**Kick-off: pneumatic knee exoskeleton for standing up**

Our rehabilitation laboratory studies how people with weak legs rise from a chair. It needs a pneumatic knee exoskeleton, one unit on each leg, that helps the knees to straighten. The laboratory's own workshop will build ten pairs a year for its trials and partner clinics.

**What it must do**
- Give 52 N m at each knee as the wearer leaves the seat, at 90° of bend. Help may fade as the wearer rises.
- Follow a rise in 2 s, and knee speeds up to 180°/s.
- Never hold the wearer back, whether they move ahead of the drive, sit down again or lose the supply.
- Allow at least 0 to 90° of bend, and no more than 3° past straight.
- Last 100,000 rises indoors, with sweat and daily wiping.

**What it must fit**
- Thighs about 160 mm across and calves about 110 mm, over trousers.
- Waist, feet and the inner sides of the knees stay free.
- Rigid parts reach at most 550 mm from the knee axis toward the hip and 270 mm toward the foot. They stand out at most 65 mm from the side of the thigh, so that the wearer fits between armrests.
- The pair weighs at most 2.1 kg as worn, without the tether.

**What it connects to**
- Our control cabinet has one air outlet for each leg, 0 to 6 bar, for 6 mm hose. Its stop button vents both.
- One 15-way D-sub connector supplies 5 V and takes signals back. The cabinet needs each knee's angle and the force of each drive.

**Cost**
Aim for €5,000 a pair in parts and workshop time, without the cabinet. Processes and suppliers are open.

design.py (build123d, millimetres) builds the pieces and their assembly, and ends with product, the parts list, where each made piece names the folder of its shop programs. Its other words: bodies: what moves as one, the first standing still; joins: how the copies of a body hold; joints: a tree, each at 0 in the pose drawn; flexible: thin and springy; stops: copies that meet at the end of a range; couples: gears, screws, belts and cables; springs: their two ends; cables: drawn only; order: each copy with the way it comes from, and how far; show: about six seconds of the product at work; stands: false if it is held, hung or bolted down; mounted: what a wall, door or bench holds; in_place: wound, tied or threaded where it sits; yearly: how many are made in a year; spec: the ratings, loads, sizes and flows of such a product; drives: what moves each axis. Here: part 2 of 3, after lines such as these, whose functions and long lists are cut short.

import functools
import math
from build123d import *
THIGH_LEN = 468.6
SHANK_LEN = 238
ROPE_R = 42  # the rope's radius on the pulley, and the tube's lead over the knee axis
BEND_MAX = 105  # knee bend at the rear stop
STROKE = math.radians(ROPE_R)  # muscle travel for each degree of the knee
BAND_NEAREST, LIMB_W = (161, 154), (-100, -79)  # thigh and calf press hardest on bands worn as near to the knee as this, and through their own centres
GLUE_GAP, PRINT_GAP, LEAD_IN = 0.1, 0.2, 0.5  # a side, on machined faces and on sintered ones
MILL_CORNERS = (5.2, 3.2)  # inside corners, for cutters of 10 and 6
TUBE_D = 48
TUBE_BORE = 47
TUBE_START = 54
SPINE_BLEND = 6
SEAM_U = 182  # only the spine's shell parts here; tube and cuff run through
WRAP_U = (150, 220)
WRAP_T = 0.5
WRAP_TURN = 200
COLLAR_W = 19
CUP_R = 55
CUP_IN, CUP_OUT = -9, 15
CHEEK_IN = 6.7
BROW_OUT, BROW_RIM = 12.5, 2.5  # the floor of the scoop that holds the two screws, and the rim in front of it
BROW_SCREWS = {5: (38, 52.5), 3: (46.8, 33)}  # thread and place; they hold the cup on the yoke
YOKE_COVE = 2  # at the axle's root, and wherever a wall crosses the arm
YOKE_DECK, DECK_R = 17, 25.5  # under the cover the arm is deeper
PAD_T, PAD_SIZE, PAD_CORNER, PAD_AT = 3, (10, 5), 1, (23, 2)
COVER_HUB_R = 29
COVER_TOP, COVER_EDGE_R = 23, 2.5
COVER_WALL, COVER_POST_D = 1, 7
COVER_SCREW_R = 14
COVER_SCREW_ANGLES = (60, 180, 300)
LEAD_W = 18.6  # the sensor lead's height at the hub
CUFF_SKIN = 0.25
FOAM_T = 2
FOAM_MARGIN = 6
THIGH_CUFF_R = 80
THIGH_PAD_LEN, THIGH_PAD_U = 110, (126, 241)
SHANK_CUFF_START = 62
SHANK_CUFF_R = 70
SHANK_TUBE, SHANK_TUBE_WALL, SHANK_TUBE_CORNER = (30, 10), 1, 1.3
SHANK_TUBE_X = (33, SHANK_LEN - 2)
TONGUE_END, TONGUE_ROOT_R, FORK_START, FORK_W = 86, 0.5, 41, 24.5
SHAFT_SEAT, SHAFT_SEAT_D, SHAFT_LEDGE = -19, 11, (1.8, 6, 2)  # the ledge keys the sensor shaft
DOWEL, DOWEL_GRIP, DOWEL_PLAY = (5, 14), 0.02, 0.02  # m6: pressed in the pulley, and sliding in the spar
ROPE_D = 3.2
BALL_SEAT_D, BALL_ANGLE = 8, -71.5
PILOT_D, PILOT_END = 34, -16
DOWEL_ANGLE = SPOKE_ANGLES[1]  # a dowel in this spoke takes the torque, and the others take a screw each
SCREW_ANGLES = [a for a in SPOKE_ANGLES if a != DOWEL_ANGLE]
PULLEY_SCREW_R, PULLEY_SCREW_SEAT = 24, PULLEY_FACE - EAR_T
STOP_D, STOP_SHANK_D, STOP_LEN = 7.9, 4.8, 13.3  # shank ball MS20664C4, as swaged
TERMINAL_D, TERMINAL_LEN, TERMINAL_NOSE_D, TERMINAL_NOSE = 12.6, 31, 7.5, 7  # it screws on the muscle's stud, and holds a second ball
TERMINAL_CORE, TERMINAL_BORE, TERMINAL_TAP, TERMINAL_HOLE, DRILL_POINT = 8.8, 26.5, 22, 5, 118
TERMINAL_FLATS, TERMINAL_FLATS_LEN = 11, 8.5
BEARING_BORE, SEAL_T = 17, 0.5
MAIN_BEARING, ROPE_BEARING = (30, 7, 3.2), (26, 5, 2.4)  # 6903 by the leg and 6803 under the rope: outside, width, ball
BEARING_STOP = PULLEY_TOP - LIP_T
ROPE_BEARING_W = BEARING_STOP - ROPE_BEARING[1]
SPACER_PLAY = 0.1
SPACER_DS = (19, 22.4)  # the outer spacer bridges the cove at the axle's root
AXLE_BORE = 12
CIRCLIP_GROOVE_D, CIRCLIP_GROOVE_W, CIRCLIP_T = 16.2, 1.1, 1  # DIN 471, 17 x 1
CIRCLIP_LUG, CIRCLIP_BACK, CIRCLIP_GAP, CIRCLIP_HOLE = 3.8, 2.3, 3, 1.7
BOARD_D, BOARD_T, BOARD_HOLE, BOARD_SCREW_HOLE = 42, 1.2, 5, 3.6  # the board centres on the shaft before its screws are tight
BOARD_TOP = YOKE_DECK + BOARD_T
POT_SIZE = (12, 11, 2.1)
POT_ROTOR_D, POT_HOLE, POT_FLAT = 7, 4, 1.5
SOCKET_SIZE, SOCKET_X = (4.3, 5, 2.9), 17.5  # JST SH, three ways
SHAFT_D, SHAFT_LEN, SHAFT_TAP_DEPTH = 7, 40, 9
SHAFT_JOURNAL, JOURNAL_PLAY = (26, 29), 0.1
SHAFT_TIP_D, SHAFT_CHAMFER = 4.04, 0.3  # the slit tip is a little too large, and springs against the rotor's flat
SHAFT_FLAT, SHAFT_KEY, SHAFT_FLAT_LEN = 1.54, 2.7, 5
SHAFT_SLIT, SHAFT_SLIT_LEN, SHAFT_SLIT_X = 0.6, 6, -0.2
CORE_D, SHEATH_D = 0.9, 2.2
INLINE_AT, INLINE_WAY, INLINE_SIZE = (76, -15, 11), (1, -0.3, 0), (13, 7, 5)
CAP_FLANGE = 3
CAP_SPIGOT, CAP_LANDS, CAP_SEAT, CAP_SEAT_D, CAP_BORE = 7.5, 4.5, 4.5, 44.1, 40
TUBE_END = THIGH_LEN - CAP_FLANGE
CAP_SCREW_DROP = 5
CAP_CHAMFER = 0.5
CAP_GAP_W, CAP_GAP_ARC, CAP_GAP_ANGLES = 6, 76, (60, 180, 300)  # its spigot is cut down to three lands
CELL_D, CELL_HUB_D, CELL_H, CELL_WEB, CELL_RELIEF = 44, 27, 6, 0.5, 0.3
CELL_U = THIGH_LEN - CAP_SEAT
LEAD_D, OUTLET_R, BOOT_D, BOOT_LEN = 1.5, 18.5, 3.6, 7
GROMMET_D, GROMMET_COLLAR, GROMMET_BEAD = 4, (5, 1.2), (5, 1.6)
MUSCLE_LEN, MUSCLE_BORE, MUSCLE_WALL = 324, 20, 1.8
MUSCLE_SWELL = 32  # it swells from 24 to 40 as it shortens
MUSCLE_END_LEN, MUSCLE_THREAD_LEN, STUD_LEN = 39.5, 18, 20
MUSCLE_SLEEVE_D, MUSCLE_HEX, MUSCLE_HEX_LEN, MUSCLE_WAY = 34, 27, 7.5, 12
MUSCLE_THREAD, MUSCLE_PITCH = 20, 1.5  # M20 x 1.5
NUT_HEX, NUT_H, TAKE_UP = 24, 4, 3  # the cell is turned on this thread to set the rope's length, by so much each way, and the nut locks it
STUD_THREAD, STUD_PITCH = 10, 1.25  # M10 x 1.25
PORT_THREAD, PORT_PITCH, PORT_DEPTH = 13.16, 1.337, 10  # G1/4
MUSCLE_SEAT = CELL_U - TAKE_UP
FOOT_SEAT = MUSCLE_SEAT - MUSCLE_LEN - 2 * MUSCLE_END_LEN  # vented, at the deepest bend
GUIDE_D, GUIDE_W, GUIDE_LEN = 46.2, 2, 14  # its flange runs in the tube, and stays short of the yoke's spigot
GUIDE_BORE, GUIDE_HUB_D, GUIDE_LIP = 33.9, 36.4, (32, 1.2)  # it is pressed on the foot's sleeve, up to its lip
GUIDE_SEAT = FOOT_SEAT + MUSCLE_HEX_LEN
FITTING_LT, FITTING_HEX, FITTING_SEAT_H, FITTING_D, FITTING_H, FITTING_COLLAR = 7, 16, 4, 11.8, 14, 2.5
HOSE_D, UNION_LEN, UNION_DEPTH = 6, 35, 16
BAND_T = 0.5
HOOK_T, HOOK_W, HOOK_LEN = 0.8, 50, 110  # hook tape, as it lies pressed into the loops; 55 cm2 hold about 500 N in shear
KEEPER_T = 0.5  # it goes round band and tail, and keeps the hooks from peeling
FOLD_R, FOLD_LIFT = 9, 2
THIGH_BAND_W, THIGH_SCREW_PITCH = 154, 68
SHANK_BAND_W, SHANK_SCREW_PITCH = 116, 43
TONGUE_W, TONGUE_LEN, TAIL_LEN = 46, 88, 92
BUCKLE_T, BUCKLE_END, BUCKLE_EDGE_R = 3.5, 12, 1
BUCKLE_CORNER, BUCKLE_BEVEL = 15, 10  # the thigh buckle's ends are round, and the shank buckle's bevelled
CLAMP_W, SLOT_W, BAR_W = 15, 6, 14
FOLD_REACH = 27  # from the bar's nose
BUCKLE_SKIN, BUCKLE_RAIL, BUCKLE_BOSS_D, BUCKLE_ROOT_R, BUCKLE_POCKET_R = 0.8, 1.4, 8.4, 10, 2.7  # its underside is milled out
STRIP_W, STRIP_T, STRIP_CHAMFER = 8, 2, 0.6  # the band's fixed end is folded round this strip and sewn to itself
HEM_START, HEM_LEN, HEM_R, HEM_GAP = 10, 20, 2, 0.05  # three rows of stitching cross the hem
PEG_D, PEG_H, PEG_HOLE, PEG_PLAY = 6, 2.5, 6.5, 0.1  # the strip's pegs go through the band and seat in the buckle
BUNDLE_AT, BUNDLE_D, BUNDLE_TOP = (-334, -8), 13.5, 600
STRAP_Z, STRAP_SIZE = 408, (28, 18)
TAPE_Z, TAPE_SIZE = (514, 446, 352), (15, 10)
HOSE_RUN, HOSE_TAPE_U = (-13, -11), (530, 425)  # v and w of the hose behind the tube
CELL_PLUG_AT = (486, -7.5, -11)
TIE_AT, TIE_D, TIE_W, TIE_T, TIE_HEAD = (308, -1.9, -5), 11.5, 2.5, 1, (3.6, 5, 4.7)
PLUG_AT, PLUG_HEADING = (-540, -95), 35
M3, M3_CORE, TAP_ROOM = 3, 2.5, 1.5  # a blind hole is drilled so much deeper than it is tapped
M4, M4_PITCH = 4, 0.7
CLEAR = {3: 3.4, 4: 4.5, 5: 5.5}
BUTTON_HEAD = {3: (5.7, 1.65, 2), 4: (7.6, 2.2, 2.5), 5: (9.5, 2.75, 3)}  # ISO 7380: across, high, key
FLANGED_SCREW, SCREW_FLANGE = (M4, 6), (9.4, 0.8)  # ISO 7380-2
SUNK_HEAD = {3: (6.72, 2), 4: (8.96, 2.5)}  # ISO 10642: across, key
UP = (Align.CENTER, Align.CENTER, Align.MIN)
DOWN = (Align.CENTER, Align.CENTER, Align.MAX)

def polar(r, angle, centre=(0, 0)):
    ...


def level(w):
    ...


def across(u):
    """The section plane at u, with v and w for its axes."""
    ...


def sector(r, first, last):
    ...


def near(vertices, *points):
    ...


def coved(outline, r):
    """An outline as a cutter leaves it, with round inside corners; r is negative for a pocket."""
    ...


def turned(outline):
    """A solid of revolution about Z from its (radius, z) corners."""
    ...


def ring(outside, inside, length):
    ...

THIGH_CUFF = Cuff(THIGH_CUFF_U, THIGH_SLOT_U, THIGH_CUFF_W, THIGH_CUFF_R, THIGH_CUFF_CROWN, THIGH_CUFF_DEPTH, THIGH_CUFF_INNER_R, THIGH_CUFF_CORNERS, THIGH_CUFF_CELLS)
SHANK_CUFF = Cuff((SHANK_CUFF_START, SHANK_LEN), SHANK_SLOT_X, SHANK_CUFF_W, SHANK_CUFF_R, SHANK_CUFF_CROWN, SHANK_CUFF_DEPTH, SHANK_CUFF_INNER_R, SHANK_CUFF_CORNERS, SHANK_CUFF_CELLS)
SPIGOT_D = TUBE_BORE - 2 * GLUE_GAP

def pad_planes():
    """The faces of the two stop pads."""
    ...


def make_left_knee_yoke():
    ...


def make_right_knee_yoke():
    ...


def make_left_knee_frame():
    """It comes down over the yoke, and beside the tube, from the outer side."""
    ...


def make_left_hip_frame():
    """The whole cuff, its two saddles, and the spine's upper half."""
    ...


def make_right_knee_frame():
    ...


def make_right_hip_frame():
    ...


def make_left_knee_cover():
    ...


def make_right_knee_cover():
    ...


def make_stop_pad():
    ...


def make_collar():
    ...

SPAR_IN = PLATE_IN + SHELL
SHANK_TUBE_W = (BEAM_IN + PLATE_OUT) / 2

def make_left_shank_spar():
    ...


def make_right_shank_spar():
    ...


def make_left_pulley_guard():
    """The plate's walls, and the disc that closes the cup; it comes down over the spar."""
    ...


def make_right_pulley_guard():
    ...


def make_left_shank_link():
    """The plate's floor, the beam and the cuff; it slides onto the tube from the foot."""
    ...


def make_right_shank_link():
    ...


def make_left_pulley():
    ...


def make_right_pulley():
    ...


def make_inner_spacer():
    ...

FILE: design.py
def make_outer_spacer():
    blank = ring(SPACER_DS[1], BEARING_BORE + SPACER_PLAY, CHEEK_IN - BEARING_STOP)
    with BuildPart() as spacer:
        add(blank)
        chamfer(spacer.faces().sort_by(Axis.Z)[-1].inner_wires().edges(), YOKE_COVE)
    return spacer.part


def make_sensor_shaft():
    low, high = SHAFT_JOURNAL
    with BuildPart() as shaft:
        Cylinder(SHAFT_TIP_D / 2, SHAFT_LEN, align=UP)
        Cylinder(SHAFT_D / 2, low, align=UP)
        with Locations((0, 0, low)):  # the journal runs in the axle, so that the tip runs true in the potentiometer
            Cylinder((AXLE_BORE - JOURNAL_PLAY) / 2, high - low, align=UP)
        chamfer([face.outer_wire().edge() for face in shaft.faces().filter_by(Plane.XY) if abs(face.center().Z - low) > 0.1], SHAFT_CHAMFER)
        with Locations((SHAFT_FLAT, 0, SHAFT_LEN)):  # the tip fits the potentiometer's 4 mm hole with its flat
            Box(SHAFT_D, SHAFT_D, SHAFT_FLAT_LEN, align=(Align.MIN, Align.CENTER, Align.MAX), mode=Mode.SUBTRACT)
        with Locations((SHAFT_SLIT_X, 0, SHAFT_LEN)):
            Box(SHAFT_SLIT, SHAFT_D, SHAFT_SLIT_LEN, align=DOWN, mode=Mode.SUBTRACT)
        with Locations((SHAFT_KEY, 0, 0)):  # this flat keys it to the shank
            Box(SHAFT_D, SHAFT_D, SHAFT_FLAT_LEN, align=(Align.MIN, Align.CENTER, Align.MIN), mode=Mode.SUBTRACT)
        with Locations(Plane((0, 0, 0), z_dir=(0, 0, -1))):
            CounterBoreHole(M3_CORE / 2, M3 / 2, SHAFT_TAP_DEPTH, SHAFT_TAP_DEPTH + TAP_ROOM)
    return shaft.part


def make_end_cap():
    with BuildPart() as cap:
        Cylinder(TUBE_D / 2, CAP_FLANGE, align=UP)
        Cylinder(SPIGOT_D / 2, CAP_SPIGOT, align=DOWN)
        chamfer([cap.faces().sort_by(Axis.Z)[end].edge() for end in (0, -1)], CAP_CHAMFER)
        with Locations((0, 0, CAP_FLANGE)):
            CounterBoreHole(CAP_BORE / 2, CAP_SEAT_D / 2, CAP_SEAT)
            Cone(CAP_SEAT_D / 2, CAP_SEAT_D / 2 + CAP_CHAMFER, CAP_CHAMFER, align=DOWN, mode=Mode.SUBTRACT)
        with BuildSketch(level(-CAP_SPIGOT)):
            for middle in CAP_GAP_ANGLES:
                SlotArc(Edge.make_circle((SPIGOT_D + CAP_BORE) / 4, start_angle=middle - CAP_GAP_ARC / 2, end_angle=middle + CAP_GAP_ARC / 2), CAP_GAP_W)
        extrude(amount=CAP_LANDS, mode=Mode.SUBTRACT)
        with Locations(Plane((SPIGOT_D / 2, 0, -CAP_SCREW_DROP), z_dir=(1, 0, 0))):
            Hole(M3 / 2, SPIGOT_D - CAP_BORE)
    return cap.part


def make_muscle_guide():
    outside, hub, bore, lip = (d / 2 for d in (GUIDE_D, GUIDE_HUB_D, GUIDE_BORE, GUIDE_LIP[0]))
    with BuildPart() as guide:
        with BuildSketch(Plane.XZ) as section:
            Polygon((lip, 0), (lip, -GUIDE_LIP[1]), (hub, -GUIDE_LIP[1]), (hub, GUIDE_LEN - GUIDE_W), (outside, GUIDE_LEN - GUIDE_W), (outside, GUIDE_LEN), (bore, GUIDE_LEN), (bore, 0), align=None)
            chamfer(near(section.vertices(), (outside, GUIDE_LEN - GUIDE_W), (outside, GUIDE_LEN), (bore, GUIDE_LEN)), LEAD_IN)
        revolve(axis=Axis.Z)
    return guide.part


BALL_EDGE = TERMINAL_BORE + (TERMINAL_CORE - TERMINAL_HOLE) / 2 / math.tan(math.radians(DRILL_POINT / 2))  # the ball beds on this edge, at the bottom of the terminal's bore
BALL_DEPTH = BALL_EDGE - math.sqrt(STOP_D ** 2 - TERMINAL_HOLE ** 2) / 2


def make_rope_terminal():
    outside, thread, core, hole = (d / 2 for d in (TERMINAL_D, STUD_THREAD, TERMINAL_CORE, TERMINAL_HOLE))
    with BuildPart() as terminal:
        with BuildSketch(Plane.XZ):
            Polygon((thread, 0), (outside, 0), (outside, TERMINAL_LEN - TERMINAL_NOSE), (TERMINAL_NOSE_D / 2, TERMINAL_LEN), (hole, TERMINAL_LEN), (hole, BALL_EDGE), (core, TERMINAL_BORE),
                    (core, TERMINAL_TAP), (thread, TERMINAL_TAP), align=None)
        revolve(axis=Axis.Z)
        with Locations((0, 0, TERMINAL_LEN)), GridLocations(0, TERMINAL_FLATS + TERMINAL_D, 1, 2):  # spanner flats
            Box(TERMINAL_D, TERMINAL_D, TERMINAL_FLATS_LEN, align=DOWN, mode=Mode.SUBTRACT)
    return terminal.part


def make_sensor_board():
    with BuildPart() as board:
        with BuildSketch():
            Circle(BOARD_D / 2)
            Circle(BOARD_HOLE / 2, mode=Mode.SUBTRACT)
            with Locations(*(polar(COVER_SCREW_R, a) for a in COVER_SCREW_ANGLES)):
                Circle(BOARD_SCREW_HOLE / 2, mode=Mode.SUBTRACT)
        extrude(amount=BOARD_T)
    return board.part


# ---------------------------------------------------------------- bands

class Run:
    """The way of a cloth round posts (a, w, radius of the cloth's middle; + clockwise), as straights and arcs.
    a points across the limb and w outward; an end is a post of radius 0."""

    def __init__(self, posts, thickness):
        self.posts, self.thickness, self.normals = posts, thickness, []
        for (a0, w0, r0), (a1, w1, r1) in zip(posts, posts[1:]):
            heading = math.degrees(math.atan2(w1 - w0, a1 - a0) + math.asin((r1 - r0) / math.hypot(a1 - a0, w1 - w0)))
            self.normals.append(heading + 90)

    def straights(self, shift=0.0):
        return [tuple(polar(p[2] + shift, normal, p) for p in pair) for pair, normal in zip(zip(self.posts, self.posts[1:]), self.normals)]

    def turns(self):
        """The angle turned at each inner post, + anticlockwise."""
        return [-((a - b) % 360) if p[2] > 0 else (b - a) % 360 for p, a, b in zip(self.posts[1:], self.normals, self.normals[1:])]

    def section(self):
        half = self.thickness / 2
        with BuildSketch(mode=Mode.PRIVATE) as section:
            with BuildLine():
                for shift in (-half, half):
                    lines = self.straights(shift)
                    for line in lines:
                        Line(*line)
                    for post, normal, turn, before, after in zip(self.posts[1:], self.normals, self.turns(), lines, lines[1:]):
                        ThreePointArc(before[1], polar(post[2] + shift, normal + turn / 2, post), after[0])
                Line(self.straights(-half)[0][0], self.straights(half)[0][0])
                Line(self.straights(-half)[-1][1], self.straights(half)[-1][1])
            make_face()
        return section.sketch


class Band(Run):
    """A band that starts at its hem, goes round the strip under its buckle, round cuff and limb, through the buckle's slot, and back on itself.
    limb: the circles (a, w, radius) that it goes round, a hook tape's thickness off them; it leaves the first at angle, reach before the buckle's screws.
    back: the limb's circles that the tail lies on; tail: its further posts; hook: the circle and the angle at which the tail's hook tape grips."""

    def __init__(self, limb, angle, reach, back, tail, hook, width, pitch):
        limb = [(a, w, r + HOOK_T) for a, w, r in limb]
        self.width, self.pitch, self.angle = width, pitch, angle
        self.origin = polar(reach, angle - 90, polar(limb[0][2], angle, limb[0]))
        self.hook_r, self.hook_at = limb[hook[0]][2] + BAND_T, Pos(*limb[hook[0]][:2]) * Rot(0, 0, hook[1] - 90)
        half, edge, fold = BAND_T / 2, BUCKLE_T / 2, STRIP_T / 2
        bar, hem_r = CLAMP_W / 2 + SLOT_W, limb[0][2] - half - HEM_GAP
        hem_end = angle + math.degrees((HEM_START + HEM_LEN - reach - 1) / hem_r)
        hem = [(*polar(1, hem_end + 90, polar(hem_r, hem_end, limb[0])), 0), (*limb[0][:2], hem_r), (*self.spot(-HEM_START, -half - HEM_GAP - HEM_R), HEM_R)]
        posts = [*hem, (*self.spot(-STRIP_W / 2, HEM_R - STRIP_T - half), -HEM_R), (*self.spot(STRIP_W / 2 - fold, -fold), -fold - half), *((a, w, -r - half) for a, w, r in limb),
                 (*self.spot(bar + BUCKLE_EDGE_R, BAND_T + edge), edge + half + 0.1), (*self.spot(bar + FOLD_REACH - FOLD_R, BAND_T + BUCKLE_T + FOLD_LIFT - FOLD_R), FOLD_R),
                 *((a, w, r + BAND_T + HOOK_T + half) for a, w, r in (limb[k] for k in back)), *tail]
        super().__init__(posts, BAND_T)

    def spot(self, along, out):
        """A point by the buckle: along from its screws toward its bar, out from the band's inner face."""
        return polar(out, self.angle, polar(along, self.angle - 90, self.origin))

    def plane(self, out, z=0):
        """The buckle's plane: X toward its bar, Z outward."""
        return Plane((*self.spot(0, out), z), x_dir=(*polar(1, self.angle - 90), 0), z_dir=(*polar(1, self.angle), 0))

    def screws(self):
        return [k * self.pitch for k in (-1, 0, 1)]


THIGH_LIMB = (*THIGH_CUFF.centre, THIGH_CUFF_R)
TAIL_OFF = 1.5 * BAND_T + 2 * HOOK_T
TAIL_R = THIGH_CUFF_R + TAIL_OFF
SHANK_LIMB = [(*SHANK_CUFF.centre, SHANK_CUFF_R), (-26, -57, 26), (2, -79, 52), (28, -86, 38)]
RIGHT_THIGH_BAND = Band([THIGH_LIMB], 22, 11.8, [0], [(-TAIL_R, THIGH_LIMB[1] + TAIL_LEN, 0)], (0, 205), THIGH_BAND_W, THIGH_SCREW_PITCH)
LEFT_THIGH = (21, -112, 82)
LEFT_THIGH_BAND = Band([LEFT_THIGH, THIGH_LIMB, (-35, -58, 25.5), LEFT_THIGH], 46, 11.8, [3],
                       [(-ROPE_R, 0, TUBE_D / 2 + WRAP_T + BAND_T / 2 + 0.2), (*polar(TUBE_D / 2 + 1.5, 118, (-ROPE_R, 0)), 0)], (3, 205), THIGH_BAND_W, THIGH_SCREW_PITCH)
SHANK_BAND = Band(SHANK_LIMB, 52, 21, [3, 2], [(*polar(SHANK_LIMB[2][2] + TAIL_OFF + 0.6, 205, SHANK_LIMB[2]), 0)], (2, 245), SHANK_BAND_W, SHANK_SCREW_PITCH)
WRAP = Run([(3, CUP_OUT + WRAP_T / 2, 0), (ROPE_R - math.sqrt((TUBE_D / 2 + SPINE_BLEND + 0.02) ** 2 - (CUP_OUT + SPINE_BLEND) ** 2) - 0.02, CUP_OUT + SPINE_BLEND, WRAP_T / 2 - SPINE_BLEND),
            (ROPE_R, 0, TUBE_D / 2 + WRAP_T / 2), (*polar(TUBE_D / 2 + WRAP_T / 2 + 0.1, 150 - WRAP_TURN, (ROPE_R, 0)), 0)], WRAP_T)


def band_solid(band):
    with BuildPart() as cloth:
        with BuildSketch():
            add(band.section())
        extrude(amount=band.width / 2, both=True)
        with Locations(*(band.plane(BAND_T, z) for z in band.screws())):
            Hole(PEG_HOLE / 2, BAND_T)
    return cloth.part


def make_right_thigh_band():
    whole = band_solid(RIGHT_THIGH_BAND)
    with BuildPart() as cloth:
        add(whole)
        with Locations((-TAIL_R, THIGH_LIMB[1] + TAIL_LEN - TONGUE_LEN, THIGH_BAND_W / 2 - TONGUE_W)):  # the tail ends in a narrow tongue to pull by
            Box(BAND_T + 0.2, TAIL_LEN, THIGH_BAND_W, align=(Align.CENTER, Align.MIN, Align.MAX), mode=Mode.SUBTRACT)
    return cloth.part


def make_left_thigh_band():
    return band_solid(LEFT_THIGH_BAND)


def make_shank_band():
    return band_solid(SHANK_BAND)


def make_seam_wrap():
    with BuildPart() as wrap:
        with BuildSketch():
            add(WRAP.section())
        extrude(amount=(WRAP_U[1] - WRAP_U[0]) / 2, both=True)
    return wrap.part


def buckle_plans(band):
    """Its outline, its slot, and the channels in its underside."""
    width, slot_len = CLAMP_W + SLOT_W + BAR_W, band.width + SLOT_W - 1
    with BuildSketch(mode=Mode.PRIVATE) as outline:
        with Locations(((width - CLAMP_W) / 2, 0)):
            Rectangle(width, band.width + 2 * BUCKLE_END)
        if band is SHANK_BAND:
            chamfer(outline.vertices(), BUCKLE_BEVEL)
            fillet(outline.vertices(), BUCKLE_RAIL + MILL_CORNERS[1])
        else:
            fillet(outline.vertices(), BUCKLE_CORNER)
    with BuildSketch(mode=Mode.PRIVATE) as slot:
        with Locations(((CLAMP_W + SLOT_W) / 2, 0)):
            SlotOverall(slot_len, SLOT_W, rotation=90)
    with BuildSketch(mode=Mode.PRIVATE) as channels:
        add(offset(outline.sketch, -BUCKLE_RAIL, mode=Mode.PRIVATE))
        with Locations(((CLAMP_W + SLOT_W) / 2, 0)):
            Rectangle(SLOT_W + 2 * BUCKLE_RAIL, 2 * slot_len, mode=Mode.SUBTRACT)
            with GridLocations(0, slot_len, 1, 2):  # the bar's roots stay solid
                Circle(BUCKLE_ROOT_R, mode=Mode.SUBTRACT)
        with Locations(*((0, y) for y in band.screws())):
            Rectangle(CLAMP_W, BUCKLE_BOSS_D, mode=Mode.SUBTRACT)
    return outline.sketch, slot.sketch, [coved(face, -BUCKLE_POCKET_R) for face in channels.faces()]


def buckle(band):
    outline, slot, channels = buckle_plans(band)
    with BuildPart() as part:
        with BuildSketch():
            add(outline - slot)
        extrude(amount=BUCKLE_T)
        under, top = (part.faces().sort_by(Axis.Z)[end] for end in (0, -1))
        fillet([*top.edges(), *under.inner_wires().edges()], BUCKLE_EDGE_R)
        with BuildSketch():
            add(channels)
        extrude(amount=BUCKLE_T - BUCKLE_SKIN, mode=Mode.SUBTRACT)
        with Locations(*(Plane((0, y, 0), z_dir=(0, 0, -1)) for y in band.screws())):
            CounterBoreHole(CLEAR[4] / 2, (PEG_D + PEG_PLAY) / 2, PEG_H - BAND_T)
    return part.part


def clamp_strip(band):
    with BuildPart() as part:
        with BuildSketch():
            SlotOverall(band.width, STRIP_W, rotation=90)
        extrude(amount=-STRIP_T)
        chamfer(part.edges().filter_by(Axis.Z, reverse=True), STRIP_CHAMFER)
        with Locations(*((0, y) for y in band.screws())):
            Cylinder(PEG_D / 2, PEG_H, align=UP)
            Hole(M4 / 2)
    return part.part


def make_thigh_buckle():
    return buckle(RIGHT_THIGH_BAND)


def make_shank_buckle():
    return buckle(SHANK_BAND)


def make_thigh_clamp_strip():
    return clamp_strip(RIGHT_THIGH_BAND)


def make_shank_clamp_strip():
    return clamp_strip(SHANK_BAND)


def pad_run(cuff):
    """Foam on a cuff's inner face; its last 3 at each side stay flat."""
    middle = cuff.inner_radius - FOAM_T / 2
    arc = math.degrees(math.asin((cuff.width / 2 - FOAM_MARGIN - 2) / cuff.inner_radius))
    ends = [polar(3, 90 + side * (arc + 90), polar(middle, 90 + side * arc, cuff.inner_centre)) for side in (1, -1)]
    return Run([(*ends[0], 0), (*cuff.inner_centre, middle), (*ends[1], 0)], FOAM_T)


THIGH_PAD = pad_run(THIGH_CUFF)
SHANK_PAD, SHANK_PAD_LEN = pad_run(SHANK_CUFF), SHANK_LEN - SHANK_CUFF_START - 2 * FOAM_MARGIN


def foam_pad(run, length):
    with BuildPart() as pad:
        with BuildSketch():
            add(run.section())
        extrude(amount=length / 2, both=True)
    return pad.part


def make_thigh_pad():
    return foam_pad(THIGH_PAD, THIGH_PAD_LEN)


def make_shank_pad():
    return foam_pad(SHANK_PAD, SHANK_PAD_LEN)


# ---------------------------------------------------------------- bought parts

def make_thigh_tube():
    with BuildPart() as tube:
        with BuildSketch():
            Circle(TUBE_D / 2)
            Circle(TUBE_BORE / 2, mode=Mode.SUBTRACT)
        extrude(amount=TUBE_END - TUBE_START)
        with Locations(Plane((TUBE_D / 2, 0, TUBE_END - TUBE_START - CAP_SCREW_DROP), z_dir=(1, 0, 0))):
            Hole(CLEAR[3] / 2, M3)
    return tube.part


def make_shank_tube():
    with BuildPart() as tube:
        with BuildSketch():
            RectangleRounded(*SHANK_TUBE, SHANK_TUBE_CORNER)
            offset(amount=-SHANK_TUBE_WALL, mode=Mode.SUBTRACT)
        extrude(amount=SHANK_TUBE_X[1] - SHANK_TUBE_X[0])
        chamfer(tube.faces().sort_by(Axis.Z)[0].inner_wires().edges(), TONGUE_ROOT_R)
    return tube.part


def make_outer_skin(cuff):
    with BuildPart() as sheet:
        with BuildSketch():
            add(cuff.disc(0) - cuff.disc(CUFF_SKIN))
            with Locations((0, cuff.crown)):
                Rectangle(cuff.width, cuff.radius, mode=Mode.INTERSECT)
        extrude(amount=(cuff.slot[1] - cuff.slot[0]) / 2 - PRINT_GAP, both=True)
    return sheet.part


def make_inner_skin(cuff):
    layer = cuff.block(cuff.inner_disc(CUFF_SKIN) - cuff.inner_disc(0), cuff.span)
    with BuildPart() as sheet:
        add(across(sum(cuff.span) / 2).to_local_coords(layer))
    return sheet.part


def muscle_fitting():
    """Hexagon and pressed sleeve, from the shoulder at z = 0 down to the membrane."""
    with BuildPart() as fitting:
        with BuildSketch():
            RegularPolygon(MUSCLE_HEX / 2, 6, major_radius=False)
        extrude(amount=-MUSCLE_HEX_LEN)
        with Locations((0, 0, -MUSCLE_HEX_LEN)):
            Cylinder(MUSCLE_SLEEVE_D / 2, MUSCLE_END_LEN - MUSCLE_HEX_LEN, align=DOWN)
        chamfer(fitting.faces().sort_by(Axis.Z)[0].edges(), 1.5)
        with Locations((0, 0, -MUSCLE_END_LEN)):
            Cylinder(MUSCLE_WAY / 2, MUSCLE_END_LEN - MUSCLE_HEX_LEN, align=UP, mode=Mode.SUBTRACT)
    return fitting.part


def make_muscle_head():
    fitting = muscle_fitting()
    with BuildPart() as head:
        add(fitting)
        Cylinder(MUSCLE_THREAD / 2, MUSCLE_THREAD_LEN, align=UP)
        chamfer(head.faces().sort_by(Axis.Z)[-1].edges(), 0.8)
        with Locations((0, 0, MUSCLE_THREAD_LEN)):
            CounterBoreHole(4, PORT_THREAD / 2, PORT_DEPTH)
    return head.part


def make_muscle_foot():
    fitting = muscle_fitting()
    with BuildPart() as foot:
        add(fitting)
        Cylinder(STUD_THREAD / 2, STUD_LEN, align=UP)
        chamfer(foot.faces().sort_by(Axis.Z)[-1].edges(), 0.8)
    return foot.part

def make_muscle_membrane(length):
    neck, belly, taper = MUSCLE_BORE / 2 + MUSCLE_WALL, MUSCLE_SWELL / 2, 28
    with BuildPart() as membrane:
        with BuildSketch(Plane.XZ):
            with BuildLine():
                for less in (0, MUSCLE_WALL):
                    side = Line((belly - less, taper), (belly - less, length - taper))
                    TangentArc(side @ 0, (neck - less, 0), tangent=(0, -1))
                    TangentArc(side @ 1, (neck - less, length), tangent=(0, 1))
                for z in (0, length):
                    Line((neck, z), (neck - MUSCLE_WALL, z))
            make_face()
        revolve(axis=Axis.Z)
    return membrane.part


def make_muscle_nut():
    with BuildPart() as nut:
        with BuildSketch():
            RegularPolygon(NUT_HEX / 2, 6, major_radius=False)
            Circle(MUSCLE_THREAD / 2, mode=Mode.SUBTRACT)
        extrude(amount=NUT_H)
    return nut.part


def make_load_cell():
    """Its rim stands on the cap's ledge, and its hub carries the muscle; a web with the gauges joins them."""
    hub, rim, web = CELL_HUB_D / 2, CAP_BORE / 2, CAP_SEAT - CELL_RELIEF
    body = turned([(MUSCLE_THREAD / 2, 0), (hub, 0), (hub, CELL_WEB), (rim, CELL_WEB), (rim, 0), (CELL_D / 2, 0), (CELL_D / 2, CAP_SEAT), (rim, CAP_SEAT), (rim, web), (hub, web),
                   (hub, CELL_H), (MUSCLE_THREAD / 2, CELL_H)])
    with BuildPart() as cell:
        add(body)
        with Locations((-OUTLET_R, 0, web)):  # the lead's moulded strain relief
            Cone(BOOT_D / 2, LEAD_D / 2 + 0.5, BOOT_LEN, align=UP)
    return cell.part


def make_rope_stop():
    """The ball bears, and its shank trails."""
    with BuildPart() as stop:
        Sphere(STOP_D / 2)
        Cylinder(STOP_SHANK_D / 2, STOP_LEN - STOP_D / 2, align=UP)
        Hole(ROPE_D / 2)
    return stop.part


def make_hook_tape(radius):
    with BuildPart() as tape:
        with BuildSketch():
            add(sector(radius + HOOK_T, *(90 + side * math.degrees(HOOK_W / 2 / radius) for side in (-1, 1))))
            Circle(radius, mode=Mode.SUBTRACT)
        extrude(amount=HOOK_LEN / 2, both=True)
    return tape.part


def make_tail_keeper(band):
    """A closed loop round band and tail, as wide as the hook tape that it keeps shut."""
    inside, outside, half = band.hook_r - BAND_T, band.hook_r + HOOK_T + BAND_T, math.degrees(HOOK_W / 2 / band.hook_r)
    with BuildPart() as keeper:
        for wall, arc, mode in ((KEEPER_T, half, Mode.ADD), (0, half + 1, Mode.SUBTRACT)):
            with BuildSketch():
                add(sector(outside + wall, 90 - arc, 90 + arc))
                Circle(inside - wall, mode=Mode.SUBTRACT)
            extrude(amount=band.width / 2 + wall, both=True, mode=mode)
    return keeper.part


def make_cable_tie():
    with BuildPart() as tie:
        Cylinder(TIE_D / 2 + TIE_T, TIE_W)
        with Locations((TIE_D / 2, 0, 0)):
            Box(*TIE_HEAD, align=(Align.MIN, Align.CENTER, Align.CENTER))
        Hole(TIE_D / 2)
    return tie.part


def make_push_in_fitting():
    with BuildPart() as body:
        Cylinder(FITTING_D / 2, FITTING_H, align=UP)
        chamfer(body.faces().sort_by(Axis.Z)[-1].edges(), 0.6)
        with BuildSketch():
            RegularPolygon(FITTING_HEX / 2, 6, major_radius=False)
        extrude(amount=FITTING_SEAT_H)
        Cylinder(PORT_THREAD / 2, FITTING_LT, align=DOWN)
        chamfer(body.faces().sort_by(Axis.Z)[0].edges(), 0.8)
        with Locations((0, 0, FITTING_H)):
            Hole(HOSE_D / 2 + 0.1, FITTING_H)
            Hole(HOSE_D / 2 + 1, 6)
            Hole(HOSE_D / 2 - 1)
    return body.part


def make_push_in_collar():
    with BuildPart() as collar:
        with Locations((0, 0, FITTING_H + FITTING_COLLAR)):
            Cylinder(HOSE_D / 2 + 0.95, 7, align=DOWN)
            Cylinder(HOSE_D / 2 + 2, 1.4, align=DOWN)
            Hole(HOSE_D / 2 + 0.1)
    return collar.part


def make_cover_grommet():
    (across_collar, collar), (across_bead, bead), bore = GROMMET_COLLAR, GROMMET_BEAD, SHEATH_D / 2
    return turned([(bore, collar), (across_collar / 2, collar), (across_collar / 2, 0), (GROMMET_D / 2, 0), (GROMMET_D / 2, -COVER_WALL), (across_bead / 2, -COVER_WALL),
                   (GROMMET_D / 2 - 0.3, -COVER_WALL - bead), (bore, -COVER_WALL - bead)])


def bearing_lands(bearing):
    """The diameters of the inner ring's rim, the balls' circle and the outer ring's bore."""
    outside, _, ball = bearing
    return [(BEARING_BORE + outside) / 2 + side * 0.6 * ball for side in (-1, 0, 1)]


def bearing_race(bearing, inside, outside):
    _, width, ball = bearing
    with BuildPart() as race:
        with BuildSketch(Plane.XZ) as section:
            with Locations(((inside + outside) / 4, width / 2)):
                Rectangle((outside - inside) / 2, width)
            chamfer(section.vertices(), 0.3)
            with Locations((bearing_lands(bearing)[1] / 2, width / 2)):
                Circle(ball / 2 + 0.03, mode=Mode.SUBTRACT)
        revolve(axis=Axis.Z)
    return race.part


def make_bearing_inner(bearing):
    return bearing_race(bearing, BEARING_BORE, bearing_lands(bearing)[0])


def make_bearing_outer(bearing):
    return bearing_race(bearing, bearing_lands(bearing)[2], bearing[0])


def make_bearing_balls(bearing):
    _, width, ball = bearing
    with BuildPart() as balls:
        with Locations((0, 0, width / 2)):
            Torus(bearing_lands(bearing)[1] / 2, ball / 2)
    return balls.part


def make_bearing_seal(bearing):
    inside, _, outside = bearing_lands(bearing)
    return ring(outside, inside + 0.1, SEAL_T)


def make_circlip():
    inner = CIRCLIP_GROOVE_D / 2  # it sits on the groove's floor
    side = (CIRCLIP_GAP + CIRCLIP_LUG) / 2  # from the middle to a plier hole
    with BuildPart() as clip:
        with BuildSketch() as flat:
            with Locations((0, 0.2 * CIRCLIP_BACK)):
                Circle(inner + 0.8 * CIRCLIP_BACK)  # off centre: the ring thins towards its lugs
            with Locations((-side, -0.6 * inner), (side, -0.6 * inner)):
                Rectangle(CIRCLIP_LUG, inner + CIRCLIP_LUG, align=(Align.CENTER, Align.MAX))
            Circle(inner + CIRCLIP_LUG, mode=Mode.INTERSECT)
            Circle(inner, mode=Mode.SUBTRACT)
            Rectangle(CIRCLIP_GAP, inner + 2 * CIRCLIP_LUG, align=(Align.CENTER, Align.MAX), mode=Mode.SUBTRACT)
            fillet(flat.vertices(), 0.15 * CIRCLIP_BACK)
            down = math.sqrt((inner + CIRCLIP_LUG - CIRCLIP_HOLE) ** 2 - side**2)
            with Locations((-side, -down), (side, -down)):
                Circle(CIRCLIP_HOLE / 2, mode=Mode.SUBTRACT)  # for the pliers
        extrude(amount=CIRCLIP_T)
    return clip.part


def make_potentiometer():
    with BuildPart() as body:
        Box(*POT_SIZE, align=UP)
        chamfer(body.edges().filter_by(Axis.Z).group_by(Axis.X)[0], 2.5)
        Hole(POT_ROTOR_D / 2 + 0.05)
    return body.part


def make_potentiometer_rotor():
    with BuildPart() as rotor:
        with BuildSketch(level(0.2)):
            Circle(POT_ROTOR_D / 2)
            Circle(POT_HOLE / 2, mode=Mode.SUBTRACT)
            with Locations((POT_FLAT, 0)):
                Rectangle(1, POT_HOLE, align=(Align.MIN, Align.CENTER))
        extrude(amount=POT_SIZE[2] - 0.2)
    return rotor.part


def make_sensor_socket():
    with BuildPart() as socket:
        Box(*SOCKET_SIZE, align=UP)
        with Locations((SOCKET_SIZE[0] / 2, 0, SOCKET_SIZE[2] / 2)):
            Box(3, 4, 1.9, align=(Align.MAX, Align.CENTER, Align.CENTER), mode=Mode.SUBTRACT)
    return socket.part


def make_sensor_plug():
    with BuildPart() as plug:
        with Locations((SOCKET_SIZE[0] / 2, 0, SOCKET_SIZE[2] / 2)):
            Box(3, 4.04, 1.9, align=(Align.MAX, Align.CENTER, Align.CENTER))  # it holds by friction
            Box(2, 5, 2.6, align=(Align.MIN, Align.CENTER, Align.CENTER))
    return plug.part


def make_inline_plug():
    length, width, height = INLINE_SIZE
    with BuildPart() as plug:
        Box(length, width, height)
        fillet(plug.edges().filter_by(Axis.X), 0.8)
        with Locations((0, 0, height / 2)):  # latch
            Box(length / 2, 2.5, 1, align=UP)
    return plug.part


def make_tether_plug():
    with BuildPart() as plug:  # D-sub 15 in its hood, the pins toward -X
        with BuildSketch():
            Polygon((0, -20), (0, 20), (16, 20), (36, 8), (36, -8), (16, -20), align=None)
        extrude(amount=15)
        fillet(plug.edges(), 2)
        with BuildSketch(across(0)) as shell:
            with Locations((0, 7.5)):
                Trapezoid(26, 8.4, 80)
            fillet(shell.vertices(), 2)
        extrude(amount=-6)
    return plug.part


def make_hose_union():
    return turned([(3.1, 0), (5.2, 0), (5.2, 2), (4, 2), (4, 3), (6.2, 3), (6.2, 14), (5, 16), (5, 19), (6.2, 21), (6.2, 32), (4, 32), (4, 33), (5.2, 33), (5.2, UNION_LEN), (3.1, UNION_LEN)])


def make_tether_strap():
    return ring(STRAP_SIZE[0], BUNDLE_D, STRAP_SIZE[1])


def make_tether_tape():
    return ring(TAPE_SIZE[0], BUNDLE_D, TAPE_SIZE[1])


def make_hose_tape():
    return ring(HOSE_D + LEAD_D + 1.2, HOSE_D + LEAD_D, COLLAR_W)


def key_socket(key, top, depth):
    with BuildPart() as socket:
        with BuildSketch(level(top)):
            RegularPolygon(key / 2, 6, major_radius=False)
        extrude(amount=-depth)
    return socket.part


def make_button_screw(size, length):
    head, height, key = BUTTON_HEAD[size]
    socket = key_socket(key, height, 0.7 * height)
    with BuildPart() as screw:
        with BuildSketch(Plane.XZ):
            with BuildLine():
                Polyline((0.65 * key, height), (0, height), (0, -length), (0.38 * size, -length), (size / 2, 0.12 * size - length), (size / 2, 0), (head / 2, 0), (head / 2, 0.15 * height))
                RadiusArc((head / 2, 0.15 * height), (0.65 * key, height), -0.62 * head)
            make_face()
        revolve(axis=Axis.Z)
        add(socket, mode=Mode.SUBTRACT)
    return screw.part


def make_buckle_screw():
    button = make_button_screw(*FLANGED_SCREW)
    with BuildPart() as screw:
        with BuildSketch():
            Circle(SCREW_FLANGE[0] / 2)
            Circle(FLANGED_SCREW[0] / 2, mode=Mode.SUBTRACT)
        extrude(amount=SCREW_FLANGE[1])
        add(button)
    return screw.part


def make_sunk_screw(size, length):
    head, key = SUNK_HEAD[size]
    blank = turned([(0, 0), (head / 2, 0), (size / 2, (size - head) / 2), (size / 2, 0.1 * size - length), (0.4 * size, -length), (0, -length)])
    socket = key_socket(key, 0, 0.4 * size)
    with BuildPart() as screw:
        add(blank)
        add(socket, mode=Mode.SUBTRACT)
    return screw.part


def make_dowel():
    with BuildPart() as pin:
        Cylinder(DOWEL[0] / 2, DOWEL[1], align=UP)
        chamfer(pin.edges().filter_by(GeomType.CIRCLE), 0.1 * DOWEL[0])
    return pin.part


# ---------------------------------------------------------------- pose

U, V, W = (1, 0, 0), (0, 1, 0), (0, 0, 1)
BACK_U, BACK_V, BACK_W = (-1, 0, 0), (0, -1, 0), (0, 0, -1)
STOP_WAY = (*polar(1, 94), 0)  # the ball's shank follows the tunnel


class Link:
    """A link's frame on one leg; hand is 1 on the left and -1 on the right."""

    def __init__(self, body, frame, hand):
        self.body, self.frame, self.hand = body, frame, hand

    def point(self, u, v, w):
        return list((self.frame * Pos(u, v, w * self.hand)).position)

    def way(self, u, v, w):
        return list((Vector(self.point(u, v, w)) - self.frame.position).normalized())

    def seat(self, at=(0, 0, 0), z=W, x=None):
        """The place of a piece that both legs share."""
        x = x or (V if z[0] else U)
        return Plane(self.point(*at), x_dir=self.way(*x), z_dir=self.way(*z)).location

    def stop(self, at, way):
        """A point on a cable's way."""
        return [self.body, self.point(*at), self.way(*way)]


class Leg:

    def __init__(self, name, hand, knee, yaw, roll, lean, bend, band, bands, collar):
        frame = Pos(knee) * Rot(0, 0, yaw) * Rot(roll, 0, 0) * Rot(0, -lean, 0) * Plane((0, 0, 0), x_dir=(0, 0, 1), z_dir=(0, 1, 0)).location
        self.name, self.hand, self.bend, self.band, self.collar = name, hand, bend, band, collar
        self.contraction = (BEND_MAX - bend) * STROKE
        self.thigh = Link(f"{name} thigh", frame, hand)
        self.shank = Link("shanks", frame * Rot(0, 0, 180 + bend), hand)
        self.anchor = Link("shanks", self.shank.frame * Rot(0, 0, BALL_ANGLE), hand)
        self.muscle = Link(f"{name} muscle end", frame * Pos(self.contraction, ROPE_R, 0), hand)
        self.thigh_band = self.thigh.frame * Plane((bands[0], 0, 0), x_dir=(0, -hand, 0), z_dir=BACK_U).location
        self.shank_band = self.shank.frame * Plane((bands[1], 0, 0), x_dir=BACK_V, z_dir=(-hand, 0, 0)).location

    def section(self, link, x):
        """The place of a cloth or pad whose section is drawn in v and w."""
        return link.frame * Plane((x, 0, 0), x_dir=V, z_dir=(self.hand, 0, 0)).location

    def buckles(self):
        return [(self.thigh_band, self.band), (self.shank_band, SHANK_BAND)]


RIGHT = Leg("right", -1, (-51, -196, 564), yaw=-2, roll=-3, lean=38, bend=74, band=RIGHT_THIGH_BAND, bands=(BAND_NEAREST[0], 170), collar=377)
LEFT = Leg("left", 1, (-25, 310, 515), yaw=15, roll=-6, lean=44.5, bend=94, band=LEFT_THIGH_BAND, bands=(203, BAND_NEAREST[1]), collar=345)
LEGS = (RIGHT, LEFT)
FLOOR = Link("shanks", Pos(PLUG_AT) * Rot(0, 0, PLUG_HEADING), 1)  # X runs from the plugs back along the tether
UNION_AT = {"right": (0, -32, 6.2), "left": (0, 32, 6.2)}

if __name__ == "__main__":
    thigh_tube, shank_tube, end_cap, guide = make_thigh_tube(), make_shank_tube(), make_end_cap(), make_muscle_guide()
    (thigh_outer, thigh_inner), (shank_outer, shank_inner) = ((make_outer_skin(cuff), make_inner_skin(cuff)) for cuff in (THIGH_CUFF, SHANK_CUFF))
    head, foot, nut, inner_spacer, outer_spacer = make_muscle_head(), make_muscle_foot(), make_muscle_nut(), make_inner_spacer(), make_outer_spacer()
    cell, terminal, rope_stop, dowel = make_load_cell(), make_rope_terminal(), make_rope_stop(), make_dowel()
    fitting, fitting_collar, circlip = make_push_in_fitting(), make_push_in_collar(), make_circlip()
    (inner, outer, balls, seal), (small_inner, small_outer, small_balls, small_seal) = (
        (make_bearing_inner(b), make_bearing_outer(b), make_bearing_balls(b), make_bearing_seal(b)) for b in (MAIN_BEARING, ROPE_BEARING))
    shaft, board, pot, rotor = make_sensor_shaft(), make_sensor_board(), make_potentiometer(), make_potentiometer_rotor()
    socket, plug, inline_plug, cover_grommet, tie = make_sensor_socket(), make_sensor_plug(), make_inline_plug(), make_cover_grommet(), make_cable_tie()
    wrap, collar, stop_pad, thigh_pad, shank_pad, shank_band = make_seam_wrap(), make_collar(), make_stop_pad(), make_thigh_pad(), make_shank_pad(), make_shank_band()
    thigh_buckle, shank_buckle, thigh_strip, shank_strip = make_thigh_buckle(), make_shank_buckle(), make_thigh_clamp_strip(), make_shank_clamp_strip()
    thigh_hooks, shank_hooks, tail_hooks = make_hook_tape(THIGH_CUFF_R), make_hook_tape(SHANK_CUFF_R), make_hook_tape(SHANK_BAND.hook_r)
    shank_keeper = make_tail_keeper(SHANK_BAND)
    cover_screw, cap_screw, keeper, brow_screw = (make_button_screw(*s) for s in ((3, 12), (3, 5), (3, 20), (5, 20)))
    shaft_screw, pulley_screw, buckle_screw = make_sunk_screw(3, 10), make_sunk_screw(4, 12), make_buckle_screw()
    union, tape, hose_tape = make_hose_union(), make_tether_tape(), make_hose_tape()
    port = (MUSCLE_SEAT + MUSCLE_THREAD_LEN, ROPE_R, 0)

    assembly = Compound(children=[
        RIGHT.shank.frame * make_right_shank_link(),  # Right shank link-1
        LEFT.shank.frame * make_left_shank_link(),  # Left shank link-1
        RIGHT.shank.frame * make_right_shank_spar(),  # Right shank spar-1
        LEFT.shank.frame * make_left_shank_spar(),  # Left shank spar-1
        RIGHT.shank.frame * make_right_pulley_guard(),  # Right pulley guard-1
        LEFT.shank.frame * make_left_pulley_guard(),  # Left pulley guard-1
        *[leg.shank.seat((SHANK_TUBE_X[0], 0, SHANK_TUBE_W), U) * shank_tube for leg in LEGS],  # Shank tube
        *[leg.section(leg.shank, sum(SHANK_CUFF.slot) / 2) * shank_outer for leg in LEGS],  # Shank outer skin
        *[leg.section(leg.shank, sum(SHANK_CUFF.span) / 2) * shank_inner for leg in LEGS],  # Shank inner skin
        RIGHT.thigh.frame * make_right_knee_yoke(),  # Right knee yoke-1
        LEFT.thigh.frame * make_left_knee_yoke(),  # Left knee yoke-1
        *[leg.thigh.seat((TUBE_START, ROPE_R, 0), U) * thigh_tube for leg in LEGS],  # Thigh tube
        RIGHT.thigh.frame * make_right_knee_frame(),  # Right knee frame-1
        LEFT.thigh.frame * make_left_knee_frame(),  # Left knee frame-1
        RIGHT.thigh.frame * make_right_hip_frame(),  # Right hip frame-1
        LEFT.thigh.frame * make_left_hip_frame(),  # Left hip frame-1
        *[leg.section(leg.thigh, sum(THIGH_CUFF.slot) / 2) * thigh_outer for leg in LEGS],  # Thigh outer skin
        *[leg.section(leg.thigh, sum(THIGH_CUFF.span) / 2) * thigh_inner for leg in LEGS],  # Thigh inner skin
        RIGHT.thigh.frame * make_right_knee_cover(),  # Right knee cover-1
        LEFT.thigh.frame * make_left_knee_cover(),  # Left knee cover-1
        *[leg.section(leg.thigh, sum(WRAP_U) / 2) * wrap for leg in LEGS],  # Seam wrap
        *[leg.thigh.seat((leg.collar - COLLAR_W / 2, ROPE_R, 0), U) * collar for leg in LEGS],  # Collar
        *[leg.thigh.seat(p.offset(PAD_T).origin, -p.z_dir, p.x_dir) * stop_pad for leg in LEGS for p in pad_planes()],  # Stop pad
        *[leg.thigh.seat((TUBE_END, ROPE_R, 0), U) * end_cap for leg in LEGS],  # End cap
        *[leg.thigh.seat((TUBE_END - CAP_SCREW_DROP, ROPE_R + TUBE_D / 2, 0), V) * cap_screw for leg in LEGS],  # Cap screw
        *[leg.thigh.seat((CELL_U, ROPE_R, 0), U) * cell for leg in LEGS],  # Load cell
        *[leg.thigh.seat((MUSCLE_SEAT, ROPE_R, 0), U) * head for leg in LEGS],  # Muscle head
        *[leg.thigh.seat((CELL_U + CELL_H, ROPE_R, 0), U) * nut for leg in LEGS],  # Muscle nut
        RIGHT.muscle.seat((FOOT_SEAT + MUSCLE_END_LEN, 0, 0), U) * make_muscle_membrane(MUSCLE_LEN - RIGHT.contraction),  # Right membrane-1
        LEFT.muscle.seat((FOOT_SEAT + MUSCLE_END_LEN, 0, 0), U) * make_muscle_membrane(MUSCLE_LEN - LEFT.contraction),  # Left membrane-1
        *[leg.muscle.seat((FOOT_SEAT, 0, 0), BACK_U) * foot for leg in LEGS],  # Muscle foot
        *[leg.thigh.seat(port, U) * fitting for leg in LEGS],  # Push-in fitting
        *[leg.thigh.seat(port, U) * fitting_collar for leg in LEGS],  # Push-in collar
        *[leg.muscle.seat((GUIDE_SEAT, 0, 0), U) * guide for leg in LEGS],  # Muscle guide
        *[leg.muscle.seat((FOOT_SEAT, 0, 0), BACK_U) * terminal for leg in LEGS],  # Rope terminal
        *[leg.thigh.seat((*BROW_SCREWS[5], BROW_OUT)) * brow_screw for leg in LEGS],  # Brow screw
        *[leg.thigh.seat((*BROW_SCREWS[3], BROW_OUT)) * keeper for leg in LEGS],  # Keeper screw
        *[leg.thigh.seat((0, 0, BEARING_STOP)) * outer_spacer for leg in LEGS],  # Outer spacer
        *[leg.thigh.seat((0, 0, PILOT_END)) * inner for leg in LEGS],  # Bearing inner ring
        *[leg.thigh.seat((0, 0, PILOT_END)) * outer for leg in LEGS],  # Bearing outer ring
        *[leg.thigh.seat((0, 0, PILOT_END)) * balls for leg in LEGS],  # Bearing balls
        *[leg.thigh.seat((0, 0, PILOT_END + w)) * seal for leg in LEGS for w in (SEAL_T, MAIN_BEARING[1] - 2 * SEAL_T)],  # Bearing seal
        *[leg.thigh.seat((0, 0, ROPE_BEARING_W)) * small_inner for leg in LEGS],  # Small bearing inner ring
        *[leg.thigh.seat((0, 0, ROPE_BEARING_W)) * small_outer for leg in LEGS],  # Small bearing outer ring
        *[leg.thigh.seat((0, 0, ROPE_BEARING_W)) * small_balls for leg in LEGS],  # Small bearing balls
        *[leg.thigh.seat((0, 0, ROPE_BEARING_W + w)) * small_seal for leg in LEGS for w in (SEAL_T, ROPE_BEARING[1] - 2 * SEAL_T)],  # Small bearing seal
        *[leg.thigh.seat((0, 0, PILOT_END + MAIN_BEARING[1])) * inner_spacer for leg in LEGS],  # Inner spacer
        *[leg.thigh.seat((0, 0, PILOT_END - CIRCLIP_T)) * circlip for leg in LEGS],  # Circlip
        RIGHT.shank.frame * make_right_pulley(),  # Right pulley-1
        LEFT.shank.frame * make_left_pulley(),  # Left pulley-1
        *[at * rope_stop for leg in LEGS for at in (leg.anchor.seat((ROPE_R, 0, 0), STOP_WAY, W), leg.muscle.seat((FOOT_SEAT - BALL_DEPTH, 0, 0), BACK_U))],  # Rope stop
        *[leg.shank.seat((*polar(PULLEY_SCREW_R, DOWEL_ANGLE), PULLEY_SCREW_SEAT)) * dowel for leg in LEGS],  # Pulley dowel
        *[leg.shank.seat((*polar(PULLEY_SCREW_R, a), PULLEY_SCREW_SEAT), BACK_W) * pulley_screw for leg in LEGS for a in SCREW_ANGLES],  # Pulley screw
        *[leg.shank.seat((0, 0, SHAFT_SEAT)) * shaft for leg in LEGS],  # Sensor shaft
        *[leg.shank.seat((0, 0, SPAR_IN), BACK_W) * shaft_screw for leg in LEGS],  # Shaft screw
        *[leg.thigh.seat((0, 0, YOKE_DECK)) * board for leg in LEGS],  # Sensor board
        *[leg.thigh.seat((0, 0, BOARD_TOP)) * pot for leg in LEGS],  # Potentiometer
        *[leg.shank.seat((0, 0, BOARD_TOP)) * rotor for leg in LEGS],  # Potentiometer rotor
        *[leg.thigh.seat((SOCKET_X, 0, BOARD_TOP)) * socket for leg in LEGS],  # Sensor socket
        *[leg.thigh.seat((SOCKET_X, 0, BOARD_TOP)) * plug for leg in LEGS],  # Sensor plug
        *[leg.thigh.seat((COVER_HUB_R, 0, LEAD_W), U) * cover_grommet for leg in LEGS],  # Cover grommet
        *[leg.thigh.seat(INLINE_AT, x=INLINE_WAY) * inline_plug for leg in LEGS],  # Inline plug
        *[leg.thigh.seat(CELL_PLUG_AT, V, U) * inline_plug for leg in LEGS],  # Cell plug
        *[leg.thigh.seat(TIE_AT, U, W) * tie for leg in LEGS],  # Cable tie
        *[leg.thigh.seat((*polar(COVER_SCREW_R, a), COVER_TOP)) * cover_screw for leg in LEGS for a in COVER_SCREW_ANGLES],  # Cover screw
        *[leg.section(leg.thigh, u) * thigh_pad for leg in LEGS for u in THIGH_PAD_U],  # Thigh pad
        *[leg.section(leg.shank, (SHANK_CUFF_START + SHANK_LEN) / 2) * shank_pad for leg in LEGS],  # Shank pad
        *[leg.section(leg.thigh, SEAM_U) * Pos(*THIGH_CUFF.centre) * thigh_hooks for leg in LEGS],  # Thigh cuff hook tape
        *[leg.shank_band * Pos(*SHANK_CUFF.centre) * shank_hooks for leg in LEGS],  # Shank cuff hook tape
        RIGHT.thigh_band * RIGHT.band.hook_at * make_hook_tape(RIGHT.band.hook_r),  # Right tail hook tape-1
        LEFT.thigh_band * LEFT.band.hook_at * make_hook_tape(LEFT.band.hook_r),  # Left tail hook tape-1
        *[leg.shank_band * SHANK_BAND.hook_at * tail_hooks for leg in LEGS],  # Shank tail hook tape
        RIGHT.thigh_band * RIGHT.band.hook_at * make_tail_keeper(RIGHT.band),  # Right tail keeper-1
        LEFT.thigh_band * LEFT.band.hook_at * make_tail_keeper(LEFT.band),  # Left tail keeper-1
        *[leg.shank_band * SHANK_BAND.hook_at * shank_keeper for leg in LEGS],  # Shank tail keeper
        RIGHT.thigh_band * make_right_thigh_band(),  # Right thigh band-1
        LEFT.thigh_band * make_left_thigh_band(),  # Left thigh band-1
        *[leg.shank_band * shank_band for leg in LEGS],  # Shank band
        *[leg.thigh_band * leg.band.plane(BAND_T).location * thigh_buckle for leg in LEGS],  # Thigh buckle
        *[leg.shank_band * SHANK_BAND.plane(BAND_T).location * shank_buckle for leg in LEGS],  # Shank buckle
        *[leg.thigh_band * leg.band.plane(0).location * thigh_strip for leg in LEGS],  # Thigh clamp strip
        *[leg.shank_band * SHANK_BAND.plane(0).location * shank_strip for leg in LEGS],  # Shank clamp strip
        *[at * band.plane(BAND_T + BUCKLE_T, z).location * buckle_screw for leg in LEGS for at, band in leg.buckles() for z in band.screws()],  # Buckle screw
        *[leg.thigh.seat((u, HOSE_RUN[0] + LEAD_D / 2, HOSE_RUN[1]), BACK_U) * hose_tape for leg in LEGS for u in HOSE_TAPE_U],  # Hose tape
        Pos(*BUNDLE_AT, STRAP_Z) * make_tether_strap(),  # Tether strap-1
        *[Pos(*BUNDLE_AT, z) * tape for z in TAPE_Z],  # Tether tape
        FLOOR.frame * make_tether_plug(),  # Tether plug-1
        *[FLOOR.seat(UNION_AT[leg.name], U) * union for leg in LEGS],  # Hose union
    ])


# ---------------------------------------------------------------- product

def copies(piece, leg, each=1):
    """One leg's copies of a piece that both legs share."""
    return [f"{piece}-{LEGS.index(leg) * each + k + 1}" for k in range(each)]


def copy(piece, leg):
    return copies(piece, leg)[0]


def handed(piece, leg):
    return f"{leg.name.capitalize()} {piece}-1"


def thigh_copies(leg):
    single = ("Thigh tube", "Thigh outer skin", "Thigh inner skin", "Seam wrap", "Collar", "End cap", "Cap screw", "Load cell", "Muscle head", "Muscle nut", "Push-in fitting", "Push-in collar",
              "Brow screw", "Keeper screw", "Bearing inner ring", "Small bearing inner ring", "Inner spacer", "Outer spacer", "Circlip", "Sensor board", "Potentiometer", "Sensor socket",
              "Sensor plug", "Cover grommet", "Inline plug", "Cell plug", "Cable tie", "Thigh cuff hook tape", "Thigh buckle", "Thigh clamp strip")
    return [*(handed(p, leg) for p in ("knee yoke", "knee frame", "hip frame", "knee cover", "thigh band", "tail hook tape", "tail keeper", "membrane")), *(copy(p, leg) for p in single),
            *(name for p in ("Stop pad", "Thigh pad", "Hose tape") for name in copies(p, leg, 2)), *copies("Cover screw", leg, 3), *copies("Buckle screw", leg, 6)[:3]]


def joins(leg):
    """Tubes, skins and shells are abraded, and glued with toughened epoxy."""
    yoke, knee, hip, spar, shank, guard, band = (handed(p, leg) for p in ("knee yoke", "knee frame", "hip frame", "shank spar", "shank link", "pulley guard", "thigh band"))
    one = functools.partial(copy, leg=leg)
    glued = {one("Thigh tube"): (yoke, hip, knee, one("Seam wrap"), one("Collar")), yoke: (knee, *copies("Stop pad", leg, 2)), knee: (hip, one("Seam wrap")),
             hip: (one("Thigh outer skin"), one("Thigh inner skin"), one("Seam wrap")), one("Thigh outer skin"): (one("Thigh cuff hook tape"),), one("Thigh inner skin"): copies("Thigh pad", leg, 2),
             one("Shank tube"): (spar, shank), spar: (shank, guard), shank: (guard, one("Shank outer skin"), one("Shank inner skin")),
             one("Shank outer skin"): (one("Shank cuff hook tape"),), one("Shank inner skin"): (one("Shank pad"),), one("End cap"): (one("Load cell"),)}
    return [*([piece, base, "glue"] for base, pieces in glued.items() for piece in pieces),
            [band, one("Thigh cuff hook tape"), "tie"], [one("Shank band"), one("Shank cuff hook tape"), "tie"],  # each band is strapped round its cuff, and clings to the hook tape there
            [handed("tail hook tape", leg), band, "sew"], [one("Shank tail hook tape"), one("Shank band"), "sew"],  # each band is also sewn to itself, in its hem round the clamp strip
            [handed("tail keeper", leg), band, "tie"], [one("Shank tail keeper"), one("Shank band"), "tie"],  # a keeper goes round band and tail
            *([one(p), handed("pulley", leg), "press"] for p in ("Bearing outer ring", "Small bearing outer ring", "Pulley dowel")),
            [one("Muscle guide"), one("Muscle foot"), "press"], [one("Circlip"), yoke, "snap"], [one("Cable tie"), hip, "tie"],
            *([one(p), one("Sensor board"), "solder"] for p in ("Potentiometer", "Sensor socket")), [one("Sensor shaft"), one("Potentiometer rotor"), "press"],
            [one("Sensor plug"), one("Sensor socket"), "press"]]  # it holds by friction, and is pulled by hand


def put(names, link=None, way=None, travel=20):
    step = {"put": [names] if isinstance(names, str) else names}
    return {**step, "from": link.way(*way), "travel": travel} if link else step


def cuff_steps(leg, limb, link, cuff, core):
    """A cuff gets its skins before it goes on its tube; the outer one is slid round under spine or beam."""
    outer = {**put(copy(f"{limb} outer skin", leg), link, BACK_V, 30), "turn": {"at": link.point(0, *cuff.centre), "axis": link.way(leg.hand, 0, 0), "angle": 90}}
    return [put(core), put(copy(f"{limb} inner skin", leg), link, BACK_W), outer, {**put(copy(f"{limb} cuff hook tape", leg)), "in_place": "threaded"}]


def order(leg):
    """Every thread in metal gets medium thread locker, but the air fitting's, which has its sealing ring, and the muscle's, which has its lock nut."""
    thigh, shank, name = leg.thigh, leg.shank, leg.name
    one = functools.partial(copy, leg=leg)
    small, main = ([*(one(f"{size} {p}") for p in ("inner ring", "outer ring", "balls")), *copies(f"{size} seal", leg, 2)] for size in ("Small bearing", "Bearing"))
    balls, screws = copies("Rope stop", leg, 2), copies("Buckle screw", leg, 6)
    steps = [
        put(handed("knee yoke", leg), thigh, W, 100), put(one("Thigh tube"), thigh, U, 30),
        {"group": f"{name} thigh cuff", "steps": cuff_steps(leg, "Thigh", thigh, THIGH_CUFF, handed("hip frame", leg))}, put(f"@{name} thigh cuff", thigh, U, THIGH_LEN),
        put(handed("knee frame", leg), thigh, W, 40), put([one("Brow screw"), one("Keeper screw")], thigh, W, 30),
        {**put(one("Seam wrap")), "in_place": "wound"}, {**put(one("Collar")), "in_place": "wound"},
        *({**put(pad), "path": [[-5 * c for c in thigh.way(*plane.z_dir)], [25 * c for c in thigh.way(*BACK_W)]]} for pad, plane in zip(copies("Stop pad", leg, 2), pad_planes())),
        {"group": f"{name} pulley", "steps": [put(handed("pulley", leg)), put(one("Pulley dowel"), thigh, BACK_W), put(small, thigh, BACK_W, 25), put(one("Inner spacer"), thigh, BACK_W),
                                              put(main, thigh, BACK_W)]},
        put(one("Outer spacer"), thigh, BACK_W, 30), put(f"@{name} pulley", thigh, BACK_W, 30), put(one("Circlip"), thigh, BACK_W),
        {"group": f"{name} cap", "steps": [put(one("End cap")), put(one("Load cell"), thigh, U)]},
        # The rope is passed through the terminal before its second ball is swaged on
        {"group": f"{name} rope", "steps": [put(one("Rope terminal")), put(balls[1], thigh, U, 40)]},
        {"group": f"{name} muscle", "steps": [
            put([one("Muscle head"), handed("membrane", leg), one("Muscle foot")]), put(one("Muscle guide"), thigh, BACK_U, 45), put(f"@{name} rope", thigh, BACK_U, 25),
            put(f"@{name} cap", thigh, U, 30), put(one("Muscle nut"), thigh, U), put([one("Push-in fitting"), one("Push-in collar")], thigh, U)]},
        put(f"@{name} muscle", thigh, U, THIGH_LEN), put(one("Cap screw"), thigh, V),
        # The other ball has come down the tube with the rope, which is laid round the drum and into the eye from the leg's side; the guard shuts it in
        put(balls[0], thigh, BACK_W),
        {"group": f"{name} shank cuff", "steps": cuff_steps(leg, "Shank", shank, SHANK_CUFF, handed("shank link", leg))},
        {"group": f"{name} shank", "steps": [put(handed("shank spar", leg)), put(one("Sensor shaft"), shank, W), put(one("Shaft screw"), shank, BACK_W), put(one("Shank tube"), shank, U, 60),
                                             put(f"@{name} shank cuff", shank, U, SHANK_LEN + CUP_R), put(handed("pulley guard", leg), shank, W, 50)]},
        put(f"@{name} shank", thigh, BACK_W, 45), put(copies("Pulley screw", leg, len(SCREW_ANGLES)), thigh, BACK_W, 30),
        {"group": f"{name} sensor", "steps": [
            put(one("Sensor board")), put([one("Potentiometer"), one("Potentiometer rotor")], thigh, W), put(one("Sensor socket"), thigh, W), put(one("Sensor plug"), thigh, U, 10)]},
        put(f"@{name} sensor", thigh, W), put(one("Cover grommet"), thigh, W), put(handed("knee cover", leg), thigh, W), put(copies("Cover screw", leg, 3), thigh, W, 25),
        put([one("Inline plug"), one("Cell plug")], thigh, W), {**put(copies("Hose tape", leg, 2)), "in_place": "wound"}, {**put(one("Cable tie")), "in_place": "tied"},
        put([*copies("Thigh pad", leg, 2), one("Shank pad")], thigh, BACK_W, 30)]
    for k, (limb, (at, band)) in enumerate(zip(("Thigh", "Shank"), leg.buckles())):
        face = Link(None, at * band.plane(0).location, 1)
        cloth = (one("Shank band"), one("Shank tail hook tape"), one("Shank tail keeper")) if k else (handed("thigh band", leg), handed("tail hook tape", leg), handed("tail keeper", leg))
        steps += [put(one(f"{limb} buckle"), face, W), put(one(f"{limb} clamp strip"), face, BACK_W, 15),
                  *({**put(piece), "in_place": "threaded"} for piece in cloth), put(screws[3 * k:3 * k + 3], face, W)]  # hem and hook tape are sewn before
    return steps
